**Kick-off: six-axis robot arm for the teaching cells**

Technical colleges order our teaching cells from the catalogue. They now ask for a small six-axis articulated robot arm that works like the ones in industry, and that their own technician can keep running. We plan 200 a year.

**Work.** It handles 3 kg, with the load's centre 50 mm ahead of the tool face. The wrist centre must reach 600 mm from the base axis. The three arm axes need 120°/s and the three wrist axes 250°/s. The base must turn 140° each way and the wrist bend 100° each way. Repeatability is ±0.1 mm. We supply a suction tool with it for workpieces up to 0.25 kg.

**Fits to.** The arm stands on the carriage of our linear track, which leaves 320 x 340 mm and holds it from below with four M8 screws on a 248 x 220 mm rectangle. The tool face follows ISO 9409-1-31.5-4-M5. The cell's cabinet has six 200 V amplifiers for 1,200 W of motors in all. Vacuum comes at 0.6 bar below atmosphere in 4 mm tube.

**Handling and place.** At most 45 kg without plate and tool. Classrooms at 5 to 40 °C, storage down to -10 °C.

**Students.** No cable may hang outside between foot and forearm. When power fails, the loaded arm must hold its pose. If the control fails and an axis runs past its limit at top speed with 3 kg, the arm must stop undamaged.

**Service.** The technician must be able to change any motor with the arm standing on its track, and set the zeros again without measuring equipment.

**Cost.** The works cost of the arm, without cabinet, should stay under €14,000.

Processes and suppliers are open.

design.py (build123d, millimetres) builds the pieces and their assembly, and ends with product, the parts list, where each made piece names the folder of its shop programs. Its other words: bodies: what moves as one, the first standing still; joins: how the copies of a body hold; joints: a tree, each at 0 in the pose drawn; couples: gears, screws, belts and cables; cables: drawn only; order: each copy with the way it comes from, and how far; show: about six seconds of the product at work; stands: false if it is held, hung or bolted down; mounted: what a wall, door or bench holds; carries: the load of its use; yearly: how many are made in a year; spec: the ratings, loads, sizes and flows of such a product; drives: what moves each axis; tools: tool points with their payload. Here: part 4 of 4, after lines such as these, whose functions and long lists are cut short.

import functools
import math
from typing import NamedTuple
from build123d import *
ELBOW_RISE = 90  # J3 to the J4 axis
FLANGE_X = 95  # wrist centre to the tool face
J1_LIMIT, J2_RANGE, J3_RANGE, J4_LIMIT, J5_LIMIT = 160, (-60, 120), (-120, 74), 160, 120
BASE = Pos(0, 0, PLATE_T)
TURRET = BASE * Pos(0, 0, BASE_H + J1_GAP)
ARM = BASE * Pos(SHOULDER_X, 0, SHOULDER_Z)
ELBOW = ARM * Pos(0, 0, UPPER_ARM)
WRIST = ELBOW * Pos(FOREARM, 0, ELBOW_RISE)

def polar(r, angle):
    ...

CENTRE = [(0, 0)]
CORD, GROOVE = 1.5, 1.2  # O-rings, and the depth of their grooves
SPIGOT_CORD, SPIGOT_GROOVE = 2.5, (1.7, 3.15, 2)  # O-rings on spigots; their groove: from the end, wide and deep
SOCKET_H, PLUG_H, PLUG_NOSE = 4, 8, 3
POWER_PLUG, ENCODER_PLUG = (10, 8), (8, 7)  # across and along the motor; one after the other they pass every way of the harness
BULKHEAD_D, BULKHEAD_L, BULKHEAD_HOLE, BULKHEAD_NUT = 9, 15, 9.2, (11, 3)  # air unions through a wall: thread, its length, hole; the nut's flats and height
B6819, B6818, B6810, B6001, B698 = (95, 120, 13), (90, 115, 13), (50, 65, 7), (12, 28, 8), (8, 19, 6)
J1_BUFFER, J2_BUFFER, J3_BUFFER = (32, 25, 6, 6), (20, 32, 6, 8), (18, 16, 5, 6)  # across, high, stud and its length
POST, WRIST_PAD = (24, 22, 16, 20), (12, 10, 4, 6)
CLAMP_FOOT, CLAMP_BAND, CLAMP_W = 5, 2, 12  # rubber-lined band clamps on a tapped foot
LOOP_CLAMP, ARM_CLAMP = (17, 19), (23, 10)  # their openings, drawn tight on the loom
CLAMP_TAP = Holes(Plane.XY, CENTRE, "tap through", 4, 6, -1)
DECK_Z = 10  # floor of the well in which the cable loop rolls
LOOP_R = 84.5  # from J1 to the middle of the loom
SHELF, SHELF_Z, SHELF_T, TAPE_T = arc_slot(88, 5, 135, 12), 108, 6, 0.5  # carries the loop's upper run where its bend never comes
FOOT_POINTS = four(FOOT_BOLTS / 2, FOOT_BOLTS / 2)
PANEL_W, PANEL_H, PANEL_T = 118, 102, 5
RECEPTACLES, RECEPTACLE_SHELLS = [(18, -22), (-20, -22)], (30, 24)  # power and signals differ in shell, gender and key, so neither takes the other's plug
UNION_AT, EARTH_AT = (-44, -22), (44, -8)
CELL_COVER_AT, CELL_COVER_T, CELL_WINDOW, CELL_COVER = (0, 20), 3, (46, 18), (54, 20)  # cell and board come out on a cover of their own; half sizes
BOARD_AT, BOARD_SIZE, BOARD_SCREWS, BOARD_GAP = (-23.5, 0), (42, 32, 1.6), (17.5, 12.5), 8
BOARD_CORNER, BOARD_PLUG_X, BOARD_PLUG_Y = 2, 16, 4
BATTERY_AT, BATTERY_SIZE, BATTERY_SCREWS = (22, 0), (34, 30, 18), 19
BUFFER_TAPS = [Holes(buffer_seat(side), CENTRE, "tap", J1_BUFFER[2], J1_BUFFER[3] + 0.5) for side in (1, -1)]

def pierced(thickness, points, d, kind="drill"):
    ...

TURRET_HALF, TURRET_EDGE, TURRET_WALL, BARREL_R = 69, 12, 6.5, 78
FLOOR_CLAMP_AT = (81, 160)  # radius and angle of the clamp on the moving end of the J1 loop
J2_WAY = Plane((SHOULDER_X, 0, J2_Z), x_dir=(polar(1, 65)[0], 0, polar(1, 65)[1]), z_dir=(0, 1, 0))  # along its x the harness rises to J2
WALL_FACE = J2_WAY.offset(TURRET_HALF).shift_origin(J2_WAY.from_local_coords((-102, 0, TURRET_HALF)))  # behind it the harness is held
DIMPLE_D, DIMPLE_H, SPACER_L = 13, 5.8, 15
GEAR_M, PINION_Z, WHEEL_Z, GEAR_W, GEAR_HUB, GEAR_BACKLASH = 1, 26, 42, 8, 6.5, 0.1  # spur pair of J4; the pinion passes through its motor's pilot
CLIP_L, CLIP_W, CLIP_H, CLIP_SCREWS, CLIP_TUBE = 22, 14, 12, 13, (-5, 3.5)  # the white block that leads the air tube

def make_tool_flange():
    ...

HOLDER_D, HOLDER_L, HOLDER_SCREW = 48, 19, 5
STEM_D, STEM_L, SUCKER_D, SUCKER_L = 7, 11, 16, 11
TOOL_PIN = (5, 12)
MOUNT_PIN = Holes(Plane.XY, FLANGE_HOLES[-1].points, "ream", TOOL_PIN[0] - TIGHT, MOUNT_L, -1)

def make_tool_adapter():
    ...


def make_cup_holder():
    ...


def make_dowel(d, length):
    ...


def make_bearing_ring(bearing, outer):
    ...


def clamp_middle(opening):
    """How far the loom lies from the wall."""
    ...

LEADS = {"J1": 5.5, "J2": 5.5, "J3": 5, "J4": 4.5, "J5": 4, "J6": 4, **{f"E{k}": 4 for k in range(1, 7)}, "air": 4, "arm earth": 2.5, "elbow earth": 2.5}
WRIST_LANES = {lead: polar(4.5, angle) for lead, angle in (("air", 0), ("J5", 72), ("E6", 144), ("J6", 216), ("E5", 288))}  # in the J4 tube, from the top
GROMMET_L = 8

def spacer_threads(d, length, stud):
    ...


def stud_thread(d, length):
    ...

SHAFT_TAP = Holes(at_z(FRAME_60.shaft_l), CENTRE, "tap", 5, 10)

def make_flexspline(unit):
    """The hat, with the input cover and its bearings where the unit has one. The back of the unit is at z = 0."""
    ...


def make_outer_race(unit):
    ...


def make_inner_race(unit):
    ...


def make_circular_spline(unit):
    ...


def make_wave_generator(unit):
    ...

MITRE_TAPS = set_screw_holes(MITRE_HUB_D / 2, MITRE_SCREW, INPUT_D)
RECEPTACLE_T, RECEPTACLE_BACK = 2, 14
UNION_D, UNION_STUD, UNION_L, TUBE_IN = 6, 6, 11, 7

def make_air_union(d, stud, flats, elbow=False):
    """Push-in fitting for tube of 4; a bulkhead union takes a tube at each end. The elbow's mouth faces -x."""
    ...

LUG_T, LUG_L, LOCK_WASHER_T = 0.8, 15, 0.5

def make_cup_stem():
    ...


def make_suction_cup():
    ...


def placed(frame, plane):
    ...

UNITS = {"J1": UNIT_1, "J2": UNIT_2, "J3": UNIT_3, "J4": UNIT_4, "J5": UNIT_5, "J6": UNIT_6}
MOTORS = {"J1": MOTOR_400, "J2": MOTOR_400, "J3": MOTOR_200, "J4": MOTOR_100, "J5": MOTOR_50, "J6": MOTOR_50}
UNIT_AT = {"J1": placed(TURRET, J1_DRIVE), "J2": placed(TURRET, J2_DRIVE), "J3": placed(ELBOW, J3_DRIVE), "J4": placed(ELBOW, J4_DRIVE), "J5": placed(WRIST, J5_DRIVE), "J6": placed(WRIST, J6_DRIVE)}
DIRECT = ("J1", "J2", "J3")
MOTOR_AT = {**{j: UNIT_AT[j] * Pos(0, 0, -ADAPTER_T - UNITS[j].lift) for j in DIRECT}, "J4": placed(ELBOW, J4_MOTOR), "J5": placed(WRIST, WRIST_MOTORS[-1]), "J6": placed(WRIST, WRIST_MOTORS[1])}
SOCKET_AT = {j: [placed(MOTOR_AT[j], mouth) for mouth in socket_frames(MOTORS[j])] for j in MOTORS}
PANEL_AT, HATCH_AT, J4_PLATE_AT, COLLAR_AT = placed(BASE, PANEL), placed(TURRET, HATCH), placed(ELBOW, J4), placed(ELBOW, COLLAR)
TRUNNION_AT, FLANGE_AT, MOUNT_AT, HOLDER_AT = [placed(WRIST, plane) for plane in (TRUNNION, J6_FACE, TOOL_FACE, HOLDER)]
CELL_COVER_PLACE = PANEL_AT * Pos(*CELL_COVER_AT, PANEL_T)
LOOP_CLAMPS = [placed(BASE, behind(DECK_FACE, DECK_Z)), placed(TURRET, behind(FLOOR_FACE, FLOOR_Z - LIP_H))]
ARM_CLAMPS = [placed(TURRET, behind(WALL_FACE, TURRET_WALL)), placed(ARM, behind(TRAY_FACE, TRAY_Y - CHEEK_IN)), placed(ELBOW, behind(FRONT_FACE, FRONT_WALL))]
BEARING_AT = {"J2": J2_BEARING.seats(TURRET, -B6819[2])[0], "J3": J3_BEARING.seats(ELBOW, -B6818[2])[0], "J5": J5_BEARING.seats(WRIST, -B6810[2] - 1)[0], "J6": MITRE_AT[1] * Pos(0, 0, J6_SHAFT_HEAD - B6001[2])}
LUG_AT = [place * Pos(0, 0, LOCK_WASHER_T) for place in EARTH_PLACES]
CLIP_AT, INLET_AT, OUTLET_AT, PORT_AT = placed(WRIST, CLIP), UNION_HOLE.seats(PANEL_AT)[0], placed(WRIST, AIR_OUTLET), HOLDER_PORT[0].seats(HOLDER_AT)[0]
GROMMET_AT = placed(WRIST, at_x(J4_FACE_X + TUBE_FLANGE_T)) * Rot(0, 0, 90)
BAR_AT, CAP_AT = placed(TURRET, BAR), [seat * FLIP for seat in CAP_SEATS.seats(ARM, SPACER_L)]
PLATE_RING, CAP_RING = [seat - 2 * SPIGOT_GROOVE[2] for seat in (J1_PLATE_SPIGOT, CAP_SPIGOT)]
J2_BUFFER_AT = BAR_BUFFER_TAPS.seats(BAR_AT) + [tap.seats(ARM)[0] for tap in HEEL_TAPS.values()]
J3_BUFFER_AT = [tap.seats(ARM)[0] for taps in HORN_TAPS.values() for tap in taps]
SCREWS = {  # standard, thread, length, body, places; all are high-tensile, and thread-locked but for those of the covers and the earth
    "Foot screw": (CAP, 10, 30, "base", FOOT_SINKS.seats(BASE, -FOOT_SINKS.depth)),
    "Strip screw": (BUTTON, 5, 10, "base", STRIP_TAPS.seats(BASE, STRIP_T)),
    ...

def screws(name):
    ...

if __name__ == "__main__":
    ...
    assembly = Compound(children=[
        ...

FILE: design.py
        BEARING_AT["J6"] * make_bearing_ring(B6001, True),  # J6 bearing outer ring-1
        BEARING_AT["J6"] * make_bearing_ring(B6001, False),  # J6 bearing inner ring-1
        FLANGE_AT * make_tool_flange(),  # Tool flange-1
        MOUNT_AT * make_tool_adapter(),  # Tool adapter-1
        MOUNT_PIN.seats(MOUNT_AT, -TOOL_PIN[1] / 2)[0] * make_dowel(*TOOL_PIN),  # Tool dowel-1
        HOLDER_AT * make_cup_holder(),  # Cup holder-1
        PORT_AT * make_air_union(UNION_D, UNION_STUD, 9),  # Air union-1
        HOLDER_AT * Pos(0, 0, HOLDER_L) * make_cup_stem(),  # Cup stem-1
        HOLDER_AT * Pos(0, 0, HOLDER_L) * make_suction_cup(),  # Suction cup-1
        *screws("Foot screw"),  # Foot screw
        *screws("Strip screw"),  # Strip screw
        *screws("Panel screw"),  # Panel screw
        *screws("Receptacle screw"),  # Receptacle screw
        *screws("Board screw"),  # Board screw
        *screws("Battery screw"),  # Battery screw
        *screws("Battery cover screw"),  # Battery cover screw
        *screws("Stop screw"),  # Stop screw
        *screws("Earth screw"),  # Earth screw
        *screws("Base clamp screw"),  # Base clamp screw
        *screws("J1 output screw"),  # J1 output screw
        *screws("J1 unit screw"),  # J1 unit screw
        *screws("J1 holding screw"),  # J1 holding screw
        *screws("J1 motor screw"),  # J1 motor screw
        *screws("J1 plate screw"),  # J1 plate screw
        *screws("J1 shaft screw"),  # J1 shaft screw
        *screws("Turret clamp screw"),  # Turret clamp screw
        *screws("Buffer bar screw"),  # Buffer bar screw
        *screws("Turret cover screw"),  # Turret cover screw
        *screws("Index screw"),  # Index screw
        *screws("J2 unit screw"),  # J2 unit screw
        *screws("J2 holding screw"),  # J2 holding screw
        *screws("J2 motor screw"),  # J2 motor screw
        *screws("J2 shaft screw"),  # J2 shaft screw
        *screws("J2 output screw"),  # J2 output screw
        *screws("J3 output screw"),  # J3 output screw
        *screws("Reducer cap screw"),  # Reducer cap screw
        *screws("Web screw"),  # Web screw
        *screws("Arm clamp screw"),  # Arm clamp screw
        *screws("Arm earth screw"),  # Arm earth screw
        *screws("Near cover screw"),  # Near cover screw
        *screws("Far cover screw"),  # Far cover screw
        *screws("J3 unit screw"),  # J3 unit screw
        *screws("J3 holding screw"),  # J3 holding screw
        *screws("J3 motor screw"),  # J3 motor screw
        *screws("J3 shaft screw"),  # J3 shaft screw
        *screws("Near elbow screw"),  # Near elbow screw
        *screws("Far elbow screw"),  # Far elbow screw
        *screws("Elbow clamp screw"),  # Elbow clamp screw
        *screws("Eye plug"),  # Eye plug
        *screws("J4 grease plug"),  # J4 grease plug
        *screws("Wrist grease plug"),  # Wrist grease plug
        *screws("Elbow earth screw"),  # Elbow earth screw
        *screws("J4 motor screw"),  # J4 motor screw
        *screws("Collar screw"),  # Collar screw
        *screws("Collar strip screw"),  # Collar strip screw
        *screws("J4 unit screw"),  # J4 unit screw
        *screws("Pinion set screw"),  # Pinion set screw
        *screws("Wheel set screw"),  # Wheel set screw
        *screws("J4 output screw"),  # J4 output screw
        *screws("Fork plate screw"),  # Fork plate screw
        *screws("J5 unit screw"),  # J5 unit screw
        *screws("J5 motor screw"),  # J5 motor screw
        *screws("J6 motor screw"),  # J6 motor screw
        *screws("J5 plate screw"),  # J5 plate screw
        *screws("J6 plate screw"),  # J6 plate screw
        *screws("Near wrist cover screw"),  # Near wrist cover screw
        *screws("Far wrist cover screw"),  # Far wrist cover screw
        *screws("Tube block screw"),  # Tube block screw
        *screws("J5 motor pulley screw"),  # J5 motor pulley screw
        *screws("J6 motor pulley screw"),  # J6 motor pulley screw
        *screws("J5 input pulley screw"),  # J5 input pulley screw
        *screws("Cross pulley screw"),  # Cross pulley screw
        *screws("Cross gear screw"),  # Cross gear screw
        *screws("J6 gear screw"),  # J6 gear screw
        *screws("J6 shaft screw"),  # J6 shaft screw
        *screws("J5 output screw"),  # J5 output screw
        *screws("Trunnion screw"),  # Trunnion screw
        *screws("J6 unit screw"),  # J6 unit screw
        *screws("J6 output screw"),  # J6 output screw
        *screws("Tool screw"),  # Tool screw
        *screws("Holder set screw"),  # Holder set screw
    ])


# ---------------------------------------------------------------- pieces
WHITE, GREY, BLUE, BLACK = "#d6dfe2 paint", "#7d8b92 paint", "#6f90cf plastic", "black plastic"
CAST, ALU, SHEET_ALU, STEEL = "aluminium A356", "aluminium 6061-T6", "aluminium 5052-H32", "mild steel S235"  # the foundry's T6 treatment of the castings has no step of its own
GEAR_STEEL = "case-hardening steel 16MnCr5"
MADE = {
    "Mounting plate": (STEEL, "blackened steel"), "Base": (CAST, GREY), "Index strip": (SHEET_ALU, "aluminium"), "Connector panel": (STEEL, "zinc steel"),
    "Battery board": ("FR4", "green plastic"), "Battery cover": (STEEL, "zinc steel"), "Turret": (CAST, WHITE), "Turret cover": (ALU, WHITE),
    "J1 adapter": (ALU, "aluminium"), "J2 adapter": (ALU, "aluminium"), "J3 adapter": (ALU, "aluminium"),
    "Upper arm": (CAST, WHITE), "Support arm": (CAST, WHITE), "Near arm cover": ("ABS", "#d6dfe2 plastic"), "Far arm cover": ("ABS", "#d6dfe2 plastic"),
    "Elbow housing": (CAST, WHITE), "Near elbow cover": (SHEET_ALU, WHITE), "Far elbow cover": (SHEET_ALU, WHITE),
    "J4 motor plate": (ALU, WHITE), "Collar": (ALU, WHITE), "Collar strip": ("stainless steel 304", "stainless steel"),
    "J4 pinion": (GEAR_STEEL, "steel"), "J4 wheel": (GEAR_STEEL, "steel"), "Cable tube": ("acetal (POM)", "white plastic"),
    "Forearm": (CAST, WHITE), "Fork plate": (SHEET_ALU, WHITE), "Wrist motor plate": (STEEL, "zinc steel"), "Pulley": (ALU, "aluminium"),
    "Wrist cover": ("ABS", BLUE), "Tube block": ("acetal (POM)", "white plastic"), "Wrist body": (CAST, WHITE),
    "Wrist trunnion": ("aluminium 7075-T6", "aluminium"), "Bearing spacer": (ALU, "aluminium"), "Cross shaft": ("alloy steel 42CrMo4", "steel"),
    "Tool flange": ("stainless steel 303", "stainless steel"), "Tool adapter": (ALU, "black paint"), "Cup holder": (ALU, "aluminium"),
    "Stop block": (STEEL, "blackened steel"), "J2 liner": ("acetal (POM)", "white plastic"), "J3 liner": ("acetal (POM)", "white plastic"), "J6 input shaft": ("alloy steel 42CrMo4", "steel"),
    "Buffer bar": (STEEL, "blackened steel"), "J1 motor plate": (ALU, "aluminium"), "Reducer cap": (ALU, "aluminium"),
}
MOTOR_PARTS = {"stator": "black paint", "rotor": "steel", "brake": "blackened steel", "encoder": "#a8281e plastic"}
UNIT_PARTS = {"flexspline": make_flexspline, "outer race": make_outer_race, "inner race": make_inner_race, "circular spline": make_circular_spline, "wave generator": make_wave_generator}


def bought(name, material, finish, grams, threads=None):
    return {"bought": name, "material": material, "finish": finish, "grams": round(grams, 1), **({"threads": threads} if threads else {})}


pieces = {name: {"folder": name.lower().replace(" ", "_"), "material": material, "finish": finish} for name, (material, finish) in MADE.items()}
pieces |= {name: {"bought": f"{standard} M{d}x{length}", "finish": "zinc steel" if "cover" in name or "elbow" in name else "blackened steel"} for name, (standard, d, length, *_) in SCREWS.items()}
for j, motor in MOTORS.items():
    unit, name = UNITS[j], f"AC servo motor 200 V {motor.watts} W, 3000 rpm rated and 5000 at most, with oil seal, 24 V brake and absolute encoder, {j}"
    for (kind, finish), grams in zip(MOTOR_PARTS.items(), motor.grams):
        pieces[f"{j} {kind}"] = bought(name, "steel", finish, grams, SHAFT_TAP.threads() if kind == "rotor" and j in DIRECT else None)
    name = f"strain wave reducer size {unit.size}, {unit.ratio}:1, hat type with crossed roller bearing, for {unit.feed}{unit.series}" + ", with Oldham hub" * (j in DIRECT)
    taps = {"circular spline": unit.output_holes().threads(), "outer race": unit.holding_taps().threads() if j in DIRECT else None}
    for kind, make in UNIT_PARTS.items():
        share = make(unit).volume / sum(other(unit).volume for other in UNIT_PARTS.values())
        pieces[f"{j} {kind}"] = bought(name, "steel", "blackened steel" if kind in ("flexspline", "outer race") else "steel", share * unit.grams, taps.get(kind))
for j in DIRECT:
    for kind, bore in zip(("O-ring", "output O-ring"), UNITS[j].o_rings):
        pieces[f"{j} {kind}"] = {"bought": f"ORING {bore}x{CORD}"}
for side in ("outer", "inner"):
    pieces[f"Cross bearing {side} ring"] = bought("sealed ball bearing 698, {} x {} x {}".format(*B698), "steel", "steel", 3.6)
    for j, number, sizes, grams in (("J2", "6819 C3", B6819, 300), ("J3", "6818 C3", B6818, 280), ("J5", 6810, B6810, 52), ("J6", 6001, B6001, 21)):
        pieces[f"{j} bearing {side} ring"] = bought("sealed ball bearing {}, {} x {} x {}".format(number, *sizes), "steel", "steel", grams / 2)
pieces |= {
    "Foot dowel": {"bought": "ISO2338 8x20"}, "Web dowel": {"bought": "ISO2338 6x18"}, "Collar dowel": {"bought": "ISO2338 4x16"}, "Earth nut": {"bought": "ISO4032 M4"},
    "Adapter dowel": {"bought": "ISO2338 3x10"}, "J4 stop pin": {"bought": "ISO2338 8x22"}, "Tool dowel": {"bought": "ISO2338 5x12"}, "Stop dowel": {"bought": "ISO2338 8x16"},
    "Foot diamond pin": bought("hardened diamond locating pin 8 x 20, press shank 10 long", "steel", "steel", 6),
    "Collar diamond pin": bought("hardened diamond locating pin 4 x 16, press shank 6 long", "steel", "steel", 1.2),
    "J1 plate O-ring": {"bought": f"ORING {PLATE_RING}x{SPIGOT_CORD}"}, "Cap O-ring": {"bought": f"ORING {CAP_RING}x{SPIGOT_CORD}"},
    "Power receptacle": bought("circular flange receptacle, shell 30, key at the top, 36 pins and a leading earth pin, 250 V 10 A", "aluminium", "#4b5340 paint", 55),
    "Signal receptacle": bought("circular flange receptacle, shell 24, key turned 120 degrees, 36 sockets, 50 V 3 A", "aluminium", "#4b5340 paint", 35),
    "Air union": bought("push-in union M6 with gasket, for tube of 4", "brass", "chrome", 5, stud_thread(UNION_D, UNION_STUD)),
    "Air inlet": bought("push-in bulkhead union M9 x 0.75 for tube of 4", "brass", "chrome", 9, stud_thread(BULKHEAD_D, BULKHEAD_L)),
    "Air elbow": bought("push-in bulkhead elbow M9 x 0.75 for tube of 4", "brass", "chrome", 10, stud_thread(BULKHEAD_D, BULKHEAD_L)),
    "Bulkhead nut": bought("bulkhead nut M9 x 0.75", "brass", "chrome", 1, pierced(BULKHEAD_NUT[1], CENTRE, BULKHEAD_D).threads()),
    "Cable clamp": bought("rubber-lined band clamp for a loom of 20, on an M4 foot", "steel", "zinc steel", 12, CLAMP_TAP.threads()),
    "Arm cable clamp": bought("rubber-lined band clamp for a loom of 17, on an M4 foot", "steel", "zinc steel", 10, CLAMP_TAP.threads()),
    "Wrist grommet": bought("split five-hole cable insert 40 x 8", "rubber NBR", "black rubber", 11),
    "Slide tape": bought("self-adhesive polyester slide film, 0.5 thick", "PET", "white plastic", 2),
    "Rating plate": bought("self-adhesive aluminium rating plate 60 x 18", "aluminium", "aluminium", 1),
    "Tube seal": bought("radial shaft seal 18 x 24 x 3", "rubber NBR", "black rubber", 1.5),
    "Board spacer": bought("hexagon spacer M3 x 8, male and female", "brass", "brass", 1.5, spacer_threads(3, BOARD_GAP, CELL_COVER_T)),
    "Cover spacer": bought("hexagon spacer M6 x 15, male and female", "steel", "zinc steel", 9, spacer_threads(6, SPACER_L, 8)),
    "Battery": bought("primary lithium back-up pack 3.6 V 2.4 Ah, fused, with lead and keyed plug", "ABS", BLACK, 30),
    "Earth lug": bought("crimp ring lug M4 for 1.5 mm2", "copper", "tin", 1),
    "Earth lock washer": bought("toothed lock washer DIN 6798 M4", "spring steel", "zinc steel", 0.2),
    "Bumper post": bought("stop bolt 24 x 22 on an M16 stud of class 10.9", "steel", "blackened steel", 105, stud_thread(*POST[2:])),
    "Stop buffer": bought("urethane buffer 32 x 25, 95 Shore A, steel-capped, on an M6 stud", "steel", "black rubber", 45, stud_thread(*J1_BUFFER[2:])),
    "J2 buffer": bought("urethane buffer 20 x 32, 95 Shore A, on an M6 steel stud", "steel", "black rubber", 18, stud_thread(*J2_BUFFER[2:])),
    "Bumper pad": bought("urethane buffer 18 x 16, 95 Shore A, on an M5 steel stud", "steel", "black rubber", 8, stud_thread(*J3_BUFFER[2:])),
    "J4 buffer": bought("urethane buffer block 12 x 7 x 20, 95 Shore A, between bonded steel ends 16 x 8 x 3", "rubber", "black rubber", 8),
    "Wrist pad": bought("urethane bumper 12 x 10, 95 Shore A, on an M4 steel stud", "steel", "black rubber", 2.5, stud_thread(*WRIST_PAD[2:])),
    "Shaft seal": bought("radial shaft seal 14 x 24 x 6", "rubber NBR", "black rubber", 4),
    "Power plug": bought("keyed motor and brake plug, 2 x 3 poles at 3 mm, 250 V 8.5 A", "PA6", BLACK, 2),
    "Encoder plug": bought("keyed encoder plug, 2 x 3 poles at 2 mm", "PA6", BLACK, 1),
    "Belt": bought("toothed belt HTD 300-3M-6", "rubber", "black rubber", 5),
    "Driving mitre gear": bought("hardened mitre gear, module 1.25, 20 teeth, bore 8", "steel", "steel", 28, [tap.threads()[0] for tap in MITRE_TAPS]),
    "Driven mitre gear": bought("hardened mitre gear, module 1.25, 20 teeth, bore 8, mating", "steel", "steel", 28, [tap.threads()[0] for tap in MITRE_TAPS]),
    "Cup stem": bought("suction cup 16 on an M5 stem", "brass", "chrome", 4, stud_thread(5, 4)),
    "Suction cup": bought("suction cup 16 on an M5 stem", "silicone", "#b9b2ae rubber", 1),
}


def all_of(name, count=None):
    return [f"{name}-{k + 1}" for k in range(count or len(SCREWS[name][4]))]


def of(joint, *kinds):
    return [f"{joint} {kind}-1" for kind in kinds]


def motor_case(joint):
    return [*of(joint, "stator", "brake", "encoder"), f"Power plug-{joint[1]}", f"Encoder plug-{joint[1]}"]


FOOT_PAIR, COLLAR_PAIR = [[f"{name} dowel-1", f"{name} diamond pin-1"] for name in ("Foot", "Collar")]
HELD, TURNING = ("flexspline", "outer race"), ("inner race", "circular spline")
bodies = {
    "base": of("J1", "output O-ring", *TURNING),
    "turret": ["Turret-1", "Turret cover-1", "Bumper post-1", "Buffer bar-1", *all_of("J2 buffer", 2), *of("J1", "motor plate", "plate O-ring"), "Cable clamp-2", "Arm cable clamp-1", *all_of("Adapter dowel", 2), "Shaft seal-1", "Shaft seal-2", "J2 bearing outer ring-1", *[c for j in ("J1", "J2") for c in motor_case(j) + of(j, "adapter", "O-ring", *HELD)]],
    "upper arm": ["Upper arm-1", "Support arm-1", "Near arm cover-1", "Far arm cover-1", "Arm cable clamp-2", "J2 liner-1", "J3 liner-1", "Earth lock washer-2", "Earth lug-2", *all_of("Web dowel", 2), "J2 buffer-3", "J2 buffer-4", *all_of("Bumper pad", 4), *all_of("Reducer cap", 2), *all_of("Cap O-ring", 2), *all_of("Cover spacer", 2), *of("J2", "bearing inner ring", "output O-ring", *TURNING), *of("J3", "bearing inner ring", "output O-ring", *TURNING)],
    "elbow": ["Elbow housing-1", "Near elbow cover-1", "Far elbow cover-1", "Arm cable clamp-3", "Adapter dowel-3", "Tube seal-1", "Earth lock washer-3", "Earth lug-3", "Earth nut-1", "Shaft seal-3", "Collar-1", "Collar strip-1", "J4 buffer-1", *COLLAR_PAIR, *motor_case("J3"), *of("J3", "adapter", "O-ring", "bearing outer ring", *HELD), *motor_case("J4"), *of("J4", "motor plate", *HELD)],
    "forearm": ["Forearm-1", "Cable tube-1", "J4 stop pin-1", "Wrist grommet-1", *all_of("Wrist pad", 4), "Fork plate-1", "Tube block-1", "Air elbow-1", "Bulkhead nut-2", *all_of("Wrist motor plate", 2), *all_of("Wrist cover", 2), *all_of("Belt", 2), *of("J4", *TURNING), *motor_case("J5"), *motor_case("J6"), *of("J5", "bearing outer ring", *HELD)],
    "wrist": ["Wrist body-1", "Wrist trunnion-1", "Bearing spacer-1", *all_of("Cross bearing outer ring", 2), *of("J5", "bearing inner ring", *TURNING), *of("J6", "bearing outer ring", *HELD)],
    "flange": ["Tool flange-1", "Tool adapter-1", "Tool dowel-1", "Cup holder-1", "Cup stem-1", "Suction cup-1", "Air union-1", *of("J6", *TURNING)],
    **{f"{j} rotor": of(j, "rotor", "wave generator") for j in DIRECT},
    "J4 rotor": of("J4", "rotor", "pinion"), "J4 input": of("J4", "wave generator", "wheel"),
    "J5 rotor": ["J5 rotor-1", "Pulley-1"], "J5 input": ["J5 wave generator-1", "Pulley-3"],
    "J6 rotor": ["J6 rotor-1", "Pulley-2"], "J6 input": [*of("J6", "wave generator", "input shaft", "bearing inner ring"), "Driven mitre gear-1"],
    "cross shaft": ["Cross shaft-1", "Pulley-4", "Driving mitre gear-1", *all_of("Cross bearing inner ring", 2)],
}
for name, (*_, body, _) in SCREWS.items():
    bodies[body] += all_of(name)

pressed = [
    *[(pin, "Mounting plate-1") for pin in FOOT_PAIR], *[(pin, "Upper arm-1") for pin in all_of("Web dowel", 2)],
    *[(pin, "Elbow housing-1") for pin in COLLAR_PAIR], *[(pin, "Base-1") for pin in all_of("Stop dowel", 2)],
    *zip(all_of("Shaft seal", 3), ("J1 motor plate-1", "J2 adapter-1", "J3 adapter-1")),
    *[(f"Adapter dowel-{j[1]}", f"{j} adapter-1") for j in DIRECT], ("J4 stop pin-1", "Forearm-1"), ("J4 buffer-1", "Collar-1"), ("Tool dowel-1", "Tool adapter-1"),
    ("J2 liner-1", "Support arm-1"), ("J3 liner-1", "Support arm-1"), ("Tube seal-1", "J4 motor plate-1"), ("Wrist grommet-1", "Forearm-1"), ("J6 bearing inner ring-1", "J6 input shaft-1"),
    ("J2 bearing inner ring-1", "Support arm-1"), ("J3 bearing inner ring-1", "Support arm-1"), ("J5 bearing inner ring-1", "Wrist trunnion-1"),
    *[(r, "Wrist trunnion-1") for r in all_of("Cross bearing outer ring", 2)],
    *[(f"Power plug-{j[1]}", f"{j} stator-1") for j in MOTORS], *[(f"Encoder plug-{j[1]}", f"{j} encoder-1") for j in MOTORS],  # the plugs are pushed home and latch
]

# ---------------------------------------------------------------- motion
X, Y, Z = [1, 0, 0], [0, 1, 0], [0, 0, 1]


def hinge(name, on, moves, place, axis, travel=None):
    return {"name": name, "type": "hinge", "on": on, "moves": moves, "at": list(place.position), "axis": axis, **({"range": travel} if travel else {})}


joints = [
    hinge("J1", "base", "turret", UNIT_AT["J1"], Z, [-J1_LIMIT - 90, J1_LIMIT - 90]),
    hinge("J2", "turret", "upper arm", ARM, Y, list(J2_RANGE)),
    hinge("J3", "upper arm", "elbow", ELBOW, Y, list(J3_RANGE)),  # folded so far, the forearm still rolls clear of web and shoulder
    hinge("J4", "elbow", "forearm", UNIT_AT["J4"], X, [-J4_LIMIT, J4_LIMIT]),
    hinge("J5", "forearm", "wrist", WRIST, Y, [-J5_LIMIT, J5_LIMIT]),
    hinge("J6", "wrist", "flange", UNIT_AT["J6"], X, [-360, 360]),
    *[hinge(f"{j} rotor", on, f"{j} rotor", MOTOR_AT[j], axis) for j, on, axis in zip(MOTORS, ("turret", "turret", "elbow", "elbow", "forearm", "forearm"), (Z, Y, Y, X, Y, Y))],
    hinge("J4 input", "elbow", "J4 input", UNIT_AT["J4"], X),
    hinge("J5 input", "forearm", "J5 input", UNIT_AT["J5"], Y),
    hinge("J6 input", "wrist", "J6 input", UNIT_AT["J6"], X),
    hinge("cross shaft", "wrist", "cross shaft", TRUNNION_AT, Y),
]
couples = [  # the flexsplines are held and the circular splines turn, so each unit gives one more than its listed ratio
    *[{"follows": f"{j} rotor" if j in DIRECT else f"{j} input", "drive": j, "ratio": (unit.ratio + 1) * (-1 if j in ("J1", "J3") else 1), "between": of(j, "wave generator", "circular spline"), "unit": True} for j, unit in UNITS.items()],
    {"follows": "J4 rotor", "drive": "J4 input", "ratio": -WHEEL_Z / PINION_Z, "between": ["J4 pinion-1", "J4 wheel-1"]},
    {"follows": "J5 rotor", "drive": "J5 input", "between": ["Pulley-1", "Pulley-3"], "belt": "Belt-1"},
    {"follows": "cross shaft", "drive": "J6 input", "ratio": -1, "between": ["Driving mitre gear-1", "Driven mitre gear-1"]},
    {"follows": "J6 rotor", "drive": "cross shaft", "between": ["Pulley-2", "Pulley-4"], "belt": "Belt-2"},  # this motor also turns with J5, one for one
]
# Rated torques hold up to the motors' rated 3000 rpm. Top speeds ask 3030 rpm of J1 and J2, 3370 of J3, 4120 of J4, 4050 of J5 and 3830 of J6, for short moves.
RATINGS = {"J1": (65, 150, 180), "J2": (105, 250, 150), "J3": (40, 80, 200), "J4": (17, 40, 300), "J5": (7.5, 20, 300), "J6": (5, 14, 450)}

drives = [{"joint": j, "by": of(j, "stator", "rotor"), "rated": rated, "peak": peak, "speed": speed, "brake": True, **({"with": "J5"} if j == "J6" else {})} for j, (rated, peak, speed) in RATINGS.items()]


# ---------------------------------------------------------------- order of assembly
def put(copies, way=None, travel=60):
    copies = all_of(copies) if isinstance(copies, str) and copies in SCREWS else [copies] if isinstance(copies, str) else copies
    return {"put": copies, **({"from": [round(v, 4) for v in way], "travel": travel} if way else {})}


def up(place, sign=1):
    """Where a placed piece's own z points."""
    return list(Plane(place).z_dir * sign)


def drive_in(name, travel=150):
    """Screws, each along its own axis."""
    places = SCREWS[name][4]
    if all(math.dist(up(p), up(places[0])) < 1e-6 for p in places):
        return [put(name, up(places[0]), travel)]
    return [put(copy, up(place), travel) for copy, place in zip(all_of(name), places)]


def group(name, *steps):
    return {"group": name, "steps": list(steps)}


def plugs(j):
    return [put(f"{kind} plug-{j[1]}", up(mouth), 30) for kind, mouth in zip(("Power", "Encoder"), SOCKET_AT[j])]


def buffers(name, places, *numbers):
    return [put(f"{name}-{k}", up(places[k - 1]), 15) for k in numbers]


def direct_drive(j, *plugged):
    front, back = up(UNIT_AT[j]), up(UNIT_AT[j], -1)
    motor = [put(f"Shaft seal-{j[1]}", back, 30), put(of(j, *MOTOR_PARTS), back), *drive_in(f"{j} motor screw")]
    plate = [put(f"@{j} plate", back, 30), *drive_in(f"{j} plate screw")] if UNITS[j].lift else []
    return group(f"{j} drive", put(f"{j} adapter-1"), put(f"Adapter dowel-{j[1]}", back, 20), *plate, *motor,
                 put(f"{j} O-ring-1", front, 40), put(of(j, *UNIT_PARTS), front), *drive_in(f"{j} holding screw"), *drive_in(f"{j} shaft screw"), put(f"{j} output O-ring-1", front, 20), *plugged)


def wrist_drive(j, k):
    front = up(MOTOR_AT[j])
    return group(f"{j} motor", put(f"Wrist motor plate-{k}"), put(of(j, *MOTOR_PARTS), up(MOTOR_AT[j], -1)), *drive_in(f"{j} motor screw"), put(f"Pulley-{k}", front, 30), *drive_in(f"{j} motor pulley screw", 30), plugs(j)[0])  # its power lead reaches out through the bay, and follows it in


def rings(name):
    return [f"{name} outer ring-1", f"{name} inner ring-1"]


NEAR, FAR, DOWN, BACK = [0, -1, 0], Y, [0, 0, -1], [-1, 0, 0]
order = [  # the finished harness has no step of its own: it is drawn in from the base, plugs first, as the links go on, and its clamps are closed round it
    group("J1 plate", put("J1 motor plate-1"), put("J1 plate O-ring-1", DOWN, 20)),
    *[group(f"cap {k}", put(f"Reducer cap-{k}"), put(f"Cap O-ring-{k}", FAR, 20)) for k in (1, 2)],
    group("buffer bar", put("Buffer bar-1"), *buffers("J2 buffer", J2_BUFFER_AT, 1, 2)),
    direct_drive("J1", *plugs("J1")), direct_drive("J2", *plugs("J2")), direct_drive("J3", plugs("J3")[1]),
    group("turret", put("Turret-1"), put("@buffer bar", up(BAR_AT)), *drive_in("Buffer bar screw"), put("Bumper post-1", X, 30), *drive_in("Index screw", 30),
          {"put": ["Cable clamp-2"], "path": [[0, 0, 3], [*polar(-FLOOR_CLAMP_AT[0], FLOOR_CLAMP_AT[1]), 0], [0, 0, -80]]},
          {"put": ["Arm cable clamp-1"], "path": [[0, -30, 0], [round(v, 2) for v in J2_WAY.origin + Vector(0, TURRET_HALF, 0) - WALL_FACE.origin], [0, 100, 0]]}, *drive_in("Turret clamp screw"),
          put("@J1 drive", DOWN, 200), *drive_in("J1 unit screw"), put("@J2 drive", NEAR, 220), *drive_in("J2 unit screw")),
    group("battery", put("Battery cover-1"), put(all_of("Board spacer", 4), NEAR), put("Battery board-1", NEAR), *drive_in("Board screw"), put("Battery-1", NEAR), *drive_in("Battery screw")),
    group("panel", put("Connector panel-1"), put(["Power receptacle-1", "Signal receptacle-1"], FAR), *drive_in("Receptacle screw"), put("Air inlet-1", FAR), put("Bulkhead nut-1", NEAR),
          put("Earth lock washer-1", NEAR), put("Earth lug-1", NEAR), *drive_in("Earth screw")),
    group("pedestal", put("Base-1"), put("Rating plate-1", NEAR, 20), put("Slide tape-1", Z, 40), {"put": ["Cable clamp-1"], "path": [[0, 0, 5], [0, 100, 0]]}, *drive_in("Base clamp screw"), put("Index strip-1", NEAR), *drive_in("Strip screw"),
          put(all_of("Stop dowel", 2), Z), put("Stop block-1", Z), *drive_in("Stop screw"), *[put(f"Stop buffer-{k + 1}", up(tap.seats()[0]), 15) for k, tap in enumerate(BUFFER_TAPS)],
          put("@turret", Z, 120), *drive_in("J1 output screw"), put("@panel", FAR), *drive_in("Panel screw"), put("@battery", FAR), *drive_in("Battery cover screw")),
    group("upper arm", put("Upper arm-1"), put(all_of("Web dowel", 2), FAR), *buffers("J2 buffer", J2_BUFFER_AT, 3), *buffers("Bumper pad", J3_BUFFER_AT, 1, 2),
          put("@cap 1", NEAR), put("@cap 2", NEAR), *drive_in("Reducer cap screw")),
    group("support arm", put("Support arm-1"), put(rings("J2 bearing"), NEAR, 100), put(rings("J3 bearing"), NEAR, 100), put(["J2 liner-1", "J3 liner-1"], FAR), put("Arm cable clamp-2", FAR), *drive_in("Arm clamp screw"),
          *buffers("J2 buffer", J2_BUFFER_AT, 4), *buffers("Bumper pad", J3_BUFFER_AT, 3, 4), put(all_of("Cover spacer", 2), FAR)),
    group("J4 motor", put("J4 motor plate-1"), put("Tube seal-1", X, 20), put(of("J4", *MOTOR_PARTS), BACK), *drive_in("J4 motor screw"), put("J4 pinion-1", X), *drive_in("Pinion set screw")),
    group("J4 unit", put(of("J4", *UNIT_PARTS)), put("J4 wheel-1", BACK), *drive_in("Wheel set screw"), put("Collar-1", BACK), *drive_in("J4 unit screw"), put("Collar strip-1", NEAR), *drive_in("Collar strip screw"), *drive_in("J4 grease plug", 20)),
    group("elbow", put("Elbow housing-1"), put("@J3 drive", NEAR, 200), *drive_in("J3 unit screw"), *drive_in("Eye plug", 20), {"put": ["Arm cable clamp-3"], "path": [[-10, 0, 0], [0, 60, 0]]}, *drive_in("Elbow clamp screw"),
          put(COLLAR_PAIR, X), put("@J4 motor", X, 140), put("@J4 unit", X), *drive_in("Collar screw"),
          {"put": ["Power plug-3"], "path": [[0, 0, 45], [0, 100, 0]]}, *[{"put": [f"{kind} plug-4"], "path": [[0, 0, 4], [0, -60, 0]]} for kind in ("Power", "Encoder")]),
    group("cross shaft", put("Wrist trunnion-1"), put(rings("J5 bearing"), NEAR), put(["Cross bearing outer ring-2", "Cross bearing inner ring-2"], NEAR), put("Bearing spacer-1", NEAR), put(["Cross bearing outer ring-1", "Cross bearing inner ring-1"], NEAR),
          put("Cross shaft-1", FAR, 80), put("Driving mitre gear-1", NEAR), *drive_in("Cross gear screw"), put("Pulley-4", FAR), *drive_in("Cross pulley screw")),
    group("J6 shaft", put("J6 input shaft-1"), put(rings("J6 bearing"), BACK), put("Driven mitre gear-1", BACK), *drive_in("J6 gear screw")),
    group("J6 unit", put(of("J6", *UNIT_PARTS)), put("@J6 shaft", BACK), *drive_in("J6 shaft screw")),
    group("J5 unit", put(of("J5", *UNIT_PARTS)), put("Pulley-3", NEAR), *drive_in("J5 input pulley screw")),
    wrist_drive("J5", 1), wrist_drive("J6", 2),
    group("forearm", put("Forearm-1"), put("J4 stop pin-1", BACK, 20), put("Cable tube-1", BACK, 100), put("Air elbow-1", up(OUTLET_AT)),
          {"put": ["Bulkhead nut-2"], "path": [[round(12 * v, 2) for v in up(OUTLET_AT, -1)], [25, 0, 0], [0, 80, 0]]}, put("Tube block-1", up(CLIP_AT)), *drive_in("Tube block screw")),
    group("far elbow cover", put("Far elbow cover-1"), *drive_in("Elbow earth screw"), put("Earth lock washer-3", NEAR), put("Earth lug-3", NEAR), put("Earth nut-1", NEAR)),
    group("holder", put("Cup holder-1"), put(["Cup stem-1", "Suction cup-1"], X), put("Air union-1", FAR)),
    group("wrist body", put("Wrist body-1"), *drive_in("Wrist grease plug", 20)), group("tool adapter", put("Tool adapter-1"), put("Tool dowel-1", BACK, 20)),
    put("Mounting plate-1"), put(FOOT_PAIR, Z), put("@pedestal", Z), *[{"put": [screw], "path": [[0, 0, 60], [x, 0, 0]]} for screw, (x, _) in zip(all_of("Foot screw"), FOOT_POINTS)],
    put("@upper arm", NEAR, 120), *drive_in("J2 output screw"), put("@elbow", FAR, 200), *drive_in("J3 output screw"), put("@support arm", FAR, 120), *drive_in("Web screw"),
    put("J4 buffer-1", X, 40), put("@forearm", X, 120), *drive_in("J4 output screw", 260), put("Wrist grommet-1", X, 260),  # a bit socket on an extension reaches the J4 screws through the fork's window
    {"put": ["Fork plate-1"], "path": [[3, 0, 0], [0, 0, 120]]}, *drive_in("Fork plate screw"), put(all_of("Wrist pad", 4), X, 20),
    put("@wrist body", X, 120), put("@J5 unit", NEAR), *drive_in("J5 unit screw"), *drive_in("J5 output screw"), put("@cross shaft", FAR), *drive_in("Trunnion screw"),
    put("@J6 unit", X, 80), *drive_in("J6 unit screw"), put("Tool flange-1", X), *drive_in("J6 output screw"),
    put("@J5 motor", NEAR, 120), put("@J6 motor", FAR, 120), *[{"put": [f"Encoder plug-{k}"], "path": [[-3.5, 0, 0], [0, y, 0]]} for k, y in ((5, 60), (6, -60))],
    {"put": all_of("Belt", 2), "in_place": "wound"}, *drive_in("J5 plate screw"), *drive_in("J6 plate screw"),  # each endless belt is hung on its motor's pulley and slid onto the other
    put("Earth lock washer-2", FAR), put("Earth lug-2", FAR), *drive_in("Arm earth screw"), put("Turret cover-1", up(HATCH_AT)), *drive_in("Turret cover screw", 40),
    put("Near elbow cover-1", NEAR), *drive_in("Near elbow screw"), put("@far elbow cover", FAR, 80), *drive_in("Far elbow screw"),
    put("Near arm cover-1", NEAR), *drive_in("Near cover screw"), put("Far arm cover-1", FAR), *drive_in("Far cover screw"),
    put("Wrist cover-1", NEAR), *drive_in("Near wrist cover screw"), put("Wrist cover-2", FAR), *drive_in("Far wrist cover screw"),
    put("@tool adapter", X), *drive_in("Tool screw"), put("@holder", X), *drive_in("Holder set screw"),
]

# ---------------------------------------------------------------- harness but for the air tube on the wrist
# Rails, all but the back-up from the cabinet, which is left out:
#   motor power: six amplifiers, 200 V three-phase, 2.5 A (7.8 A peak) to J1 and J2, 1.6 A (5 A) to J3, 0.9 A (2.8 A) to J4, 0.6 A (1.8 A) to J5 and J6, with earth
#   brakes: 24 V, one switched output an axis, 0.3 A each; encoders: 5 V, 0.15 A each, and one serial pair an axis
#   back-up: 3.6 V, 0.3 mA, from the lithium pack through the battery board to the six encoders
# Each motor and its brake have a lead of their own (J1 to J6) from the power receptacle to the power plug, and each encoder one (E1 to E6) from the signal receptacle; at most 5 A/mm2 rated, 16 at the peak.
# Earth: lugs bond the base, the upper arm and the elbow's far cover; the motors' earth cores bond the turret, the elbow and the forearm. The mains fuses are in the cabinet.
# Vacuum: from the cell's ejector and valve to the air inlet, up the tube to the elbow on the forearm, and on to the cup, which lifts 0.4 kg.
# The stop buttons are on cabinet and pendant: they open the amplifiers' contactor and the 24 V of the brakes, which then close by their springs.
# The loom is laced in a braided sleeve, which is left out, and is clamped on each side of J1, J2, J3 and J4.
#   J1: it rolls in the well, between plinth and wall, in a bend of ten lead diameters.
#   J2, J3: it passes the liner on the side away from the arm's clamp and crosses the axis, so it is at its longest as drawn and turning only slackens it.
#   J4: the five leads lie loose for 0.45 m from the elbow's clamp to the grommet; they are of torsion grade, 360 degrees a metre.
POWER, SIGNAL, EARTH, AIR = "black rubber", "#555a5e rubber", "#7fae2e rubber", "#c9c6a8 plastic"
STEP, EASE = 12, 1.05  # between a lead's points; how far it runs on before it bends


class Gate(NamedTuple):
    """Where the loom runs straight for a length: the plane across its middle, and each lead's lane in it."""
    plane: Plane
    lanes: dict
    length: float = 0

    def end(self, side):
        return self.plane.offset(side * self.length / 2)

    def lane(self, lead, side=1):
        return self.end(side).from_local_coords(self.lanes[lead]), self.plane.z_dir


def rows(*layers):
    """Lanes for leads that lie side by side in layers."""
    highs, lanes = [max(LEADS[lead] for lead in layer) for layer in layers], {}
    for k, layer in enumerate(layers):
        widths = [LEADS[lead] for lead in layer]
        lanes |= {lead: (sum(widths[:n]) + (widths[n] - sum(widths)) / 2, sum(highs[:k]) + (highs[k] - sum(highs)) / 2) for n, lead in enumerate(layer)}
    return lanes


def fan(r, leads):
    """Lanes for one layer that lies round a motor."""
    return {lead: (r * math.sin(u / r), r * (math.cos(u / r) - 1)) for lead, (u, _) in rows(leads).items()}


def at(frame, *point):
    return (frame * Pos(*point)).position


def toward(frame, point, way):
    return at(frame, *point), at(frame, *way) - frame.position


def spot(body, point, way):
    return [body, [round(v, 2) for v in point], [round(v, 3) for v in way]]


def curve(start, points, end):
    """From a point and direction, through points, to another."""
    return Edge.make_spline([start[0], *points, end[0]], [EASE * start[1], EASE * end[1]], scale=False)


def free(body, start, *points, end):
    path = curve(start, points, end)
    count = math.ceil(path.length / STEP)
    return [spot(body, path @ (k / count), path % (k / count)) for k in range(count + 1)]


def stretch(body, a, *points, end, swell=0):
    """The leads that pass both gates. The loom's middle runs through points, and the leads open by swell and change lanes on the way."""
    first, last = a.end(1), end.end(-1)
    path = curve((first.origin, first.z_dir), points, (last.origin, last.z_dir))
    count, planes = math.ceil(path.length / STEP), [first]
    for k in range(1, count + 1):
        way, across = path % (k / count), planes[-1].x_dir
        planes.append(Plane(path @ (k / count), across - way * across.dot(way), way))
    twist = planes[-1].x_dir.get_signed_angle(last.x_dir, last.z_dir)

    def place(lead, k):
        share = (k / count) ** 2 * (3 - 2 * k / count)
        lane = Vector(a.lanes[lead]) * (1 - share) + Vector(end.lanes[lead]) * share
        return planes[k].from_local_coords(lane.rotate(Axis.Z, twist * share) * (1 + 4 * swell * share * (1 - share)))

    return {lead: free(body, a.lane(lead), *[place(lead, k) for k in range(1, count)], end=end.lane(lead, -1)) for lead in a.lanes if lead in end.lanes}


def branch(body, frame, gate, lead, *points, end):
    return {lead: free(body, gate.lane(lead), *[at(frame, *p) for p in points], end=end)}


def into_plug(joint, kind, along=0, across=0):
    """The lead enters by a side of the plug."""
    wide, long = (POWER_PLUG, ENCODER_PLUG)[kind]
    return toward(SOCKET_AT[joint][kind], (along * long / 2, across * wide / 2, PLUG_H / 2 + 1), (-along, -across, 0))


def into_lug(lug):
    return toward(lug, (0, LUG_L, 2), (0, -1, 0))


def gate(frame, origin, across, way, lanes, length=0):
    return Gate(Plane(at(frame, *origin), toward(frame, origin, across)[1], toward(frame, origin, way)[1]), lanes, length)


def clamped(place, opening, way, across, lanes):
    return gate(place, (0, 0, clamp_middle(opening)), (0, across, 0), (way, 0, 0), lanes, CLAMP_W)


LOOP_LANES = rows(["E4", "E3", "J6", "air"], ["E1", "arm earth", "E6", "E5"], ["E2", "J4", "J5", "elbow earth"], ["J1", "J3", "J2"])
ARM_LANES = rows(["arm earth", "E4", "E3", "J6", "E5", "air"], ["J4", "J3", "E6", "J5", "elbow earth"])
ELBOW_LANES = {lead: lane for lead, lane in ARM_LANES.items() if lead != "arm earth"}
FAN = ["arm earth", "J4", "E4", "J3", "E3", "J6", "E6", "E5", "J5", "air", "elbow earth"]
LOOP_LOW, LOOP_HIGH = DECK_Z + LOOP_CLAMP[1] / 2, SHELF_Z + TAPE_T + LOOP_CLAMP[1] / 2
LOOP_BEND, LOOP_TURN = (LOOP_HIGH - LOOP_LOW) / 2, 270  # the bend rolls half as far as J1 turns: from 145, past the base's clamp, to 305
J2_RUN, J3_RUN, CROSSING_Y = 38.5, 28, 105  # radii on which the loom passes the liners; where it crosses the axes


def in_well(angle, turned=0):
    """Across the J1 loop, at an angle round the axis and so many degrees through its bend."""
    forward, rise = polar(1, turned)
    angle += math.degrees(LOOP_BEND * rise / LOOP_R)
    return gate(BASE, (*polar(LOOP_R, angle), LOOP_LOW + LOOP_BEND * (1 - forward)), (*polar(1, angle), 0), (*polar(forward, angle + 90), rise), LOOP_LANES)


def passing(body, *gates):
    return {lead: [spot(body, *each.lane(lead)) for each in gates] for lead in gates[0].lanes}


def on_panel(centre, depth, lanes):
    return gate(PANEL_AT, (*centre, PANEL_T - depth), (1, 0, 0), (0, 0, -1), lanes)


J2_WAY_AT = placed(TURRET, J2_WAY)
POWER_IN = on_panel(RECEPTACLES[0], RECEPTACLE_BACK, rows(["arm earth", "J6"], ["J4", "J5", "elbow earth"], ["J1", "J3", "J2"]))
SIGNAL_IN = on_panel(RECEPTACLES[1], RECEPTACLE_BACK, rows(["E4", "E3"], ["E1", "E6", "E5"], ["E2"]))
AIR_IN = on_panel(UNION_AT, BULKHEAD_L - TUBE_IN, {"air": (0, 0)})
DECK_GATE, FLOOR_GATE = clamped(LOOP_CLAMPS[0], LOOP_CLAMP, 1, -1, LOOP_LANES), clamped(LOOP_CLAMPS[1], LOOP_CLAMP, -1, -1, LOOP_LANES)
WALL_GATE, TRAY_GATE, FRONT_GATE = [clamped(place, ARM_CLAMP, 1, across, lanes) for place, across, lanes in zip(ARM_CLAMPS, (-1, 1, 1), (ARM_LANES, ARM_LANES, ELBOW_LANES))]
J2_GATE = gate(J2_WAY_AT, (-J2_RUN, 0, 68), Y, Z, fan(J2_RUN, FAN), 24)
J2_CROSSING = gate(J2_WAY_AT, (-2, 0, CROSSING_Y), Y, X, fan(2 * J2_RUN, FAN), 16)
J3_CROSSING = gate(ELBOW, (0, CROSSING_Y, -4), X, Z, fan(2 * J3_RUN, FAN[1:]), 14)
J3_GATE = gate(ELBOW, (0, 72, J3_RUN), X, NEAR, fan(J3_RUN, FAN[1:]), 16)
J4_GATE = gate(ELBOW, (-52, 0, ELBOW_RISE), Z, X, WRIST_LANES)
GROMMET_GATE = gate(GROMMET_AT, (0, 0, GROMMET_L / 2), X, Z, WRIST_LANES, GROMMET_L)
AIR_LOOP = [(-24, -43, 54), (8, -36, 64), (38, -20, 78), (58, 14, 60), (54, 60, 28), (50, 104, 12), (74, 126, 6), (110, 128, 2)]
route = [
    stretch("base", POWER_IN, at(BASE, -13, 101, 23), end=DECK_GATE, swell=0.3),
    stretch("base", SIGNAL_IN, at(BASE, -6, 82, 31), end=DECK_GATE, swell=0.3),
    branch("base", BASE, AIR_IN, "air", (34, 114, 45), (-14, 95, 43), end=DECK_GATE.lane("air", -1)),
    stretch("base", DECK_GATE, end=in_well(145)),
    passing("base", *[in_well(angle) for angle in range(170, LOOP_TURN, 25)], *[in_well(LOOP_TURN, turned) for turned in range(0, 180, 30)]),
    passing("turret", in_well(LOOP_TURN, 180), in_well(248, 180)),
    stretch("turret", in_well(226, 180), at(TURRET, -80, -24, 13), end=FLOOR_GATE),
    branch("turret", TURRET, FLOOR_GATE, "J1", (-50, 45, 46), (-38, 32, 56), end=into_plug("J1", 0, across=-1)),
    branch("turret", TURRET, FLOOR_GATE, "E1", (-45, 49, 30), (-31, 43, 76), end=into_plug("J1", 1, across=1)),
    branch("turret", TURRET, FLOOR_GATE, "J2", (-42, 66, 50), (24, 55, 80), (80, 31, 101), end=into_plug("J2", 0, across=-1)),
    branch("turret", TURRET, FLOOR_GATE, "E2", (-33, 57, 42), (30, 48, 68), (92, 24, 90), (138, 30, 119), (143, 58, 126), end=into_plug("J2", 1, along=1)),
    stretch("turret", FLOOR_GATE, at(TURRET, -20, 63, 26), at(TURRET, 52, 47, 41), end=WALL_GATE, swell=0.3),
    stretch("turret", WALL_GATE, at(J2_WAY_AT, -63, 0, 39), at(J2_WAY_AT, -49, 0, 40), end=J2_GATE, swell=0.15),
    stretch("turret", J2_GATE, end=J2_CROSSING),
    stretch("upper arm", J2_CROSSING, at(ARM, -1, 101, 63), end=TRAY_GATE, swell=0.3),
    branch("upper arm", ARM, TRAY_GATE, "arm earth", end=into_lug(LUG_AT[1])),
    stretch("upper arm", TRAY_GATE, end=J3_CROSSING, swell=0.3),
    stretch("elbow", J3_CROSSING, end=J3_GATE),
    stretch("elbow", J3_GATE, at(ELBOW, 6, 41, 42), end=FRONT_GATE, swell=0.2),
    branch("elbow", ELBOW, FRONT_GATE, "J4", (19, 18, 127), end=into_plug("J4", 0, across=1)),
    branch("elbow", ELBOW, FRONT_GATE, "E4", (16, 26, 132), (-28, 4, 122), end=into_plug("J4", 1, across=1)),
    branch("elbow", ELBOW, FRONT_GATE, "J3", (14, 38, 124), (-24, 19, 91), (-11, 27, 54), end=into_plug("J3", 0, along=-1)),
    branch("elbow", ELBOW, FRONT_GATE, "E3", (8, 34, 130), (-28, 26, 90), (-36, 16, 30), end=into_plug("J3", 1, along=1)),
    branch("elbow", ELBOW, FRONT_GATE, "elbow earth", (10, 58, 122), (-14, 61, 104), end=into_lug(LUG_AT[2])),
    stretch("elbow", FRONT_GATE, at(ELBOW, 21, 47, 128), at(ELBOW, -47, 25, 106), at(ELBOW, -53, 49, 61), at(ELBOW, -82, 47, 47), at(ELBOW, -90, -2, 72), end=J4_GATE, swell=0.3),
    passing("forearm", Gate(GROMMET_GATE.end(-1), WRIST_LANES)),
    branch("forearm", WRIST, GROMMET_GATE, "J5", (-165, 0, 0), (-153, 26, 8), (-141, 20, 23), end=into_plug("J5", 0, along=-1)),
    branch("forearm", WRIST, GROMMET_GATE, "J6", (-149, -19, -2), (-141, -21, -11), (-137, -10, -21), end=into_plug("J6", 0, along=-1)),
    branch("forearm", WRIST, GROMMET_GATE, "E5", (-154, 16, -7), end=into_plug("J5", 1, across=-1)),
    branch("forearm", WRIST, GROMMET_GATE, "E6", (-147, -30, -3), end=into_plug("J6", 1, across=-1)),
    branch("forearm", WRIST, GROMMET_GATE, "air", end=toward(OUTLET_AT, (0, 0, TUBE_IN - BULKHEAD_L), Z)),
]


def cable(d, finish, through):
    return {"d": d, "finish": finish, "through": through}


def on_board(u, v):
    return toward(CELL_COVER_PLACE, (BOARD_AT[0] + u, BOARD_AT[1] + v, -BOARD_GAP - BOARD_SIZE[2]), DOWN)


def reverse(end):
    return end[0], -end[1]


def on_receptacle(k, u, v):
    return toward(PANEL_AT, (RECEPTACLES[k][0] + u, RECEPTACLES[k][1] + v, PANEL_T - RECEPTACLE_BACK), DOWN)


cables = [
    *[cable(d, {"J": POWER, "E": SIGNAL}.get(lead[0], AIR if lead == "air" else EARTH), [p for part in route for p in part.get(lead, [])]) for lead, d in LEADS.items()],
    cable(4, AIR, free("forearm", toward(OUTLET_AT, (-2, 0, 7), BACK), end=toward(CLIP_AT, (CLIP_L / 2, *CLIP_TUBE), BACK)) + [spot("forearm", *toward(CLIP_AT, (-24, *CLIP_TUBE), BACK))]
          + [spot("wrist", at(WRIST, *p), (Vector(b) - Vector(a)).normalized()) for a, p, b in zip(AIR_LOOP, AIR_LOOP[1:], AIR_LOOP[2:])]
          + free("flange", toward(PORT_AT, (-14, 0, 97), (0.9, 0, -0.44)), at(PORT_AT, 0, 0, 72), at(PORT_AT, 0, 0, 60), end=toward(PORT_AT, (0, 0, UNION_L - TUBE_IN), DOWN))),  # with this tool on, the controller holds J6 to 180 each way, which the loop allows
    cable(2.5, "#a8281e rubber", free("base", toward(CELL_COVER_PLACE, (*BATTERY_AT, -BATTERY_SIZE[2]), DOWN), at(CELL_COVER_PLACE, 7, -2, -31), end=reverse(on_board(BOARD_PLUG_X, -BOARD_PLUG_Y)))),
    cable(2.5, SIGNAL, free("base", on_board(-BOARD_PLUG_X, 0), *[at(CELL_COVER_PLACE, *p) for p in ((-36, 0, -54), (0, 6, -66), (26, 4, -56), (20, -8, -38), (-12, -24, -34))], end=reverse(on_receptacle(1, 0, 8)))),  # 120 of slack: the cover comes out with cell and board
    cable(2.5, EARTH, free("base", on_receptacle(0, 8, 4), *[at(PANEL_AT, *p) for p in ((34, -23, -25), (42, -37, -16))], end=into_lug(LUG_AT[0]))),
]

product = {
    "name": "FARA six-axis robot arm, 3 kg",
    "yearly": 200,
    "pieces": pieces,
    "bodies": bodies,
    "joins": [[a, b, "press"] for a, b in pressed] + [[f"{j} liner-1", "Support arm-1", "snap"] for j in ("J2", "J3")] + [[film, "Base-1", "glue"] for film in ("Slide tape-1", "Rating plate-1")],
    "joints": joints,
    "couples": couples,
    "drives": drives,
    "tools": [{"on": "Tool flange-1", "at": list((WRIST * Pos(FLANGE_X + 50, 0, 0)).position), "payload_kg": 3}],
    "cables": cables,
    "order": order,
    "stands": False,
    "mounted": ["Mounting plate-1"],
    "carries": [{"on": ["Tool flange-1"], "newtons": 30}],
    "spec": {
        "grams": 38000 + 13400 + 200,
        "mates": [["Tool flange-1", "PCD 31.5"]],
        "volts": 200, "watts": sum(motor.watts for motor in MOTORS.values()),
        "loads": [{"joint": j, "newton_metres": rated} for j, (rated, *_) in RATINGS.items()],
        "flows": [{"of": "air", "bar": 0.6, "in": list(at(HOLDER_AT, 0, 0, HOLDER_L + STEM_L + 3)), "out": list(at(PORT_AT, 0, 0, 2)), "bore": 2}],  # 0.6 below the air outside
    },
    "show": [
        {"move": {"J2": 45, "J3": 5, "J5": 40}, "seconds": 1.2},
        {"move": {"J2": 58, "J3": 8, "J5": 24}, "seconds": 0.5},
        {"move": {"J1": -45, "J2": 10, "J3": -25, "J4": 90, "J5": -60, "J6": -90}, "seconds": 1.3},
        {"move": {"J1": -165, "J2": 50, "J3": 12, "J4": 0, "J5": 28, "J6": 90}, "seconds": 1.5},
        {"move": {"J1": 0, "J2": 0, "J3": 0, "J4": 0, "J5": 0, "J6": 0}, "seconds": 1.5},
    ],
}
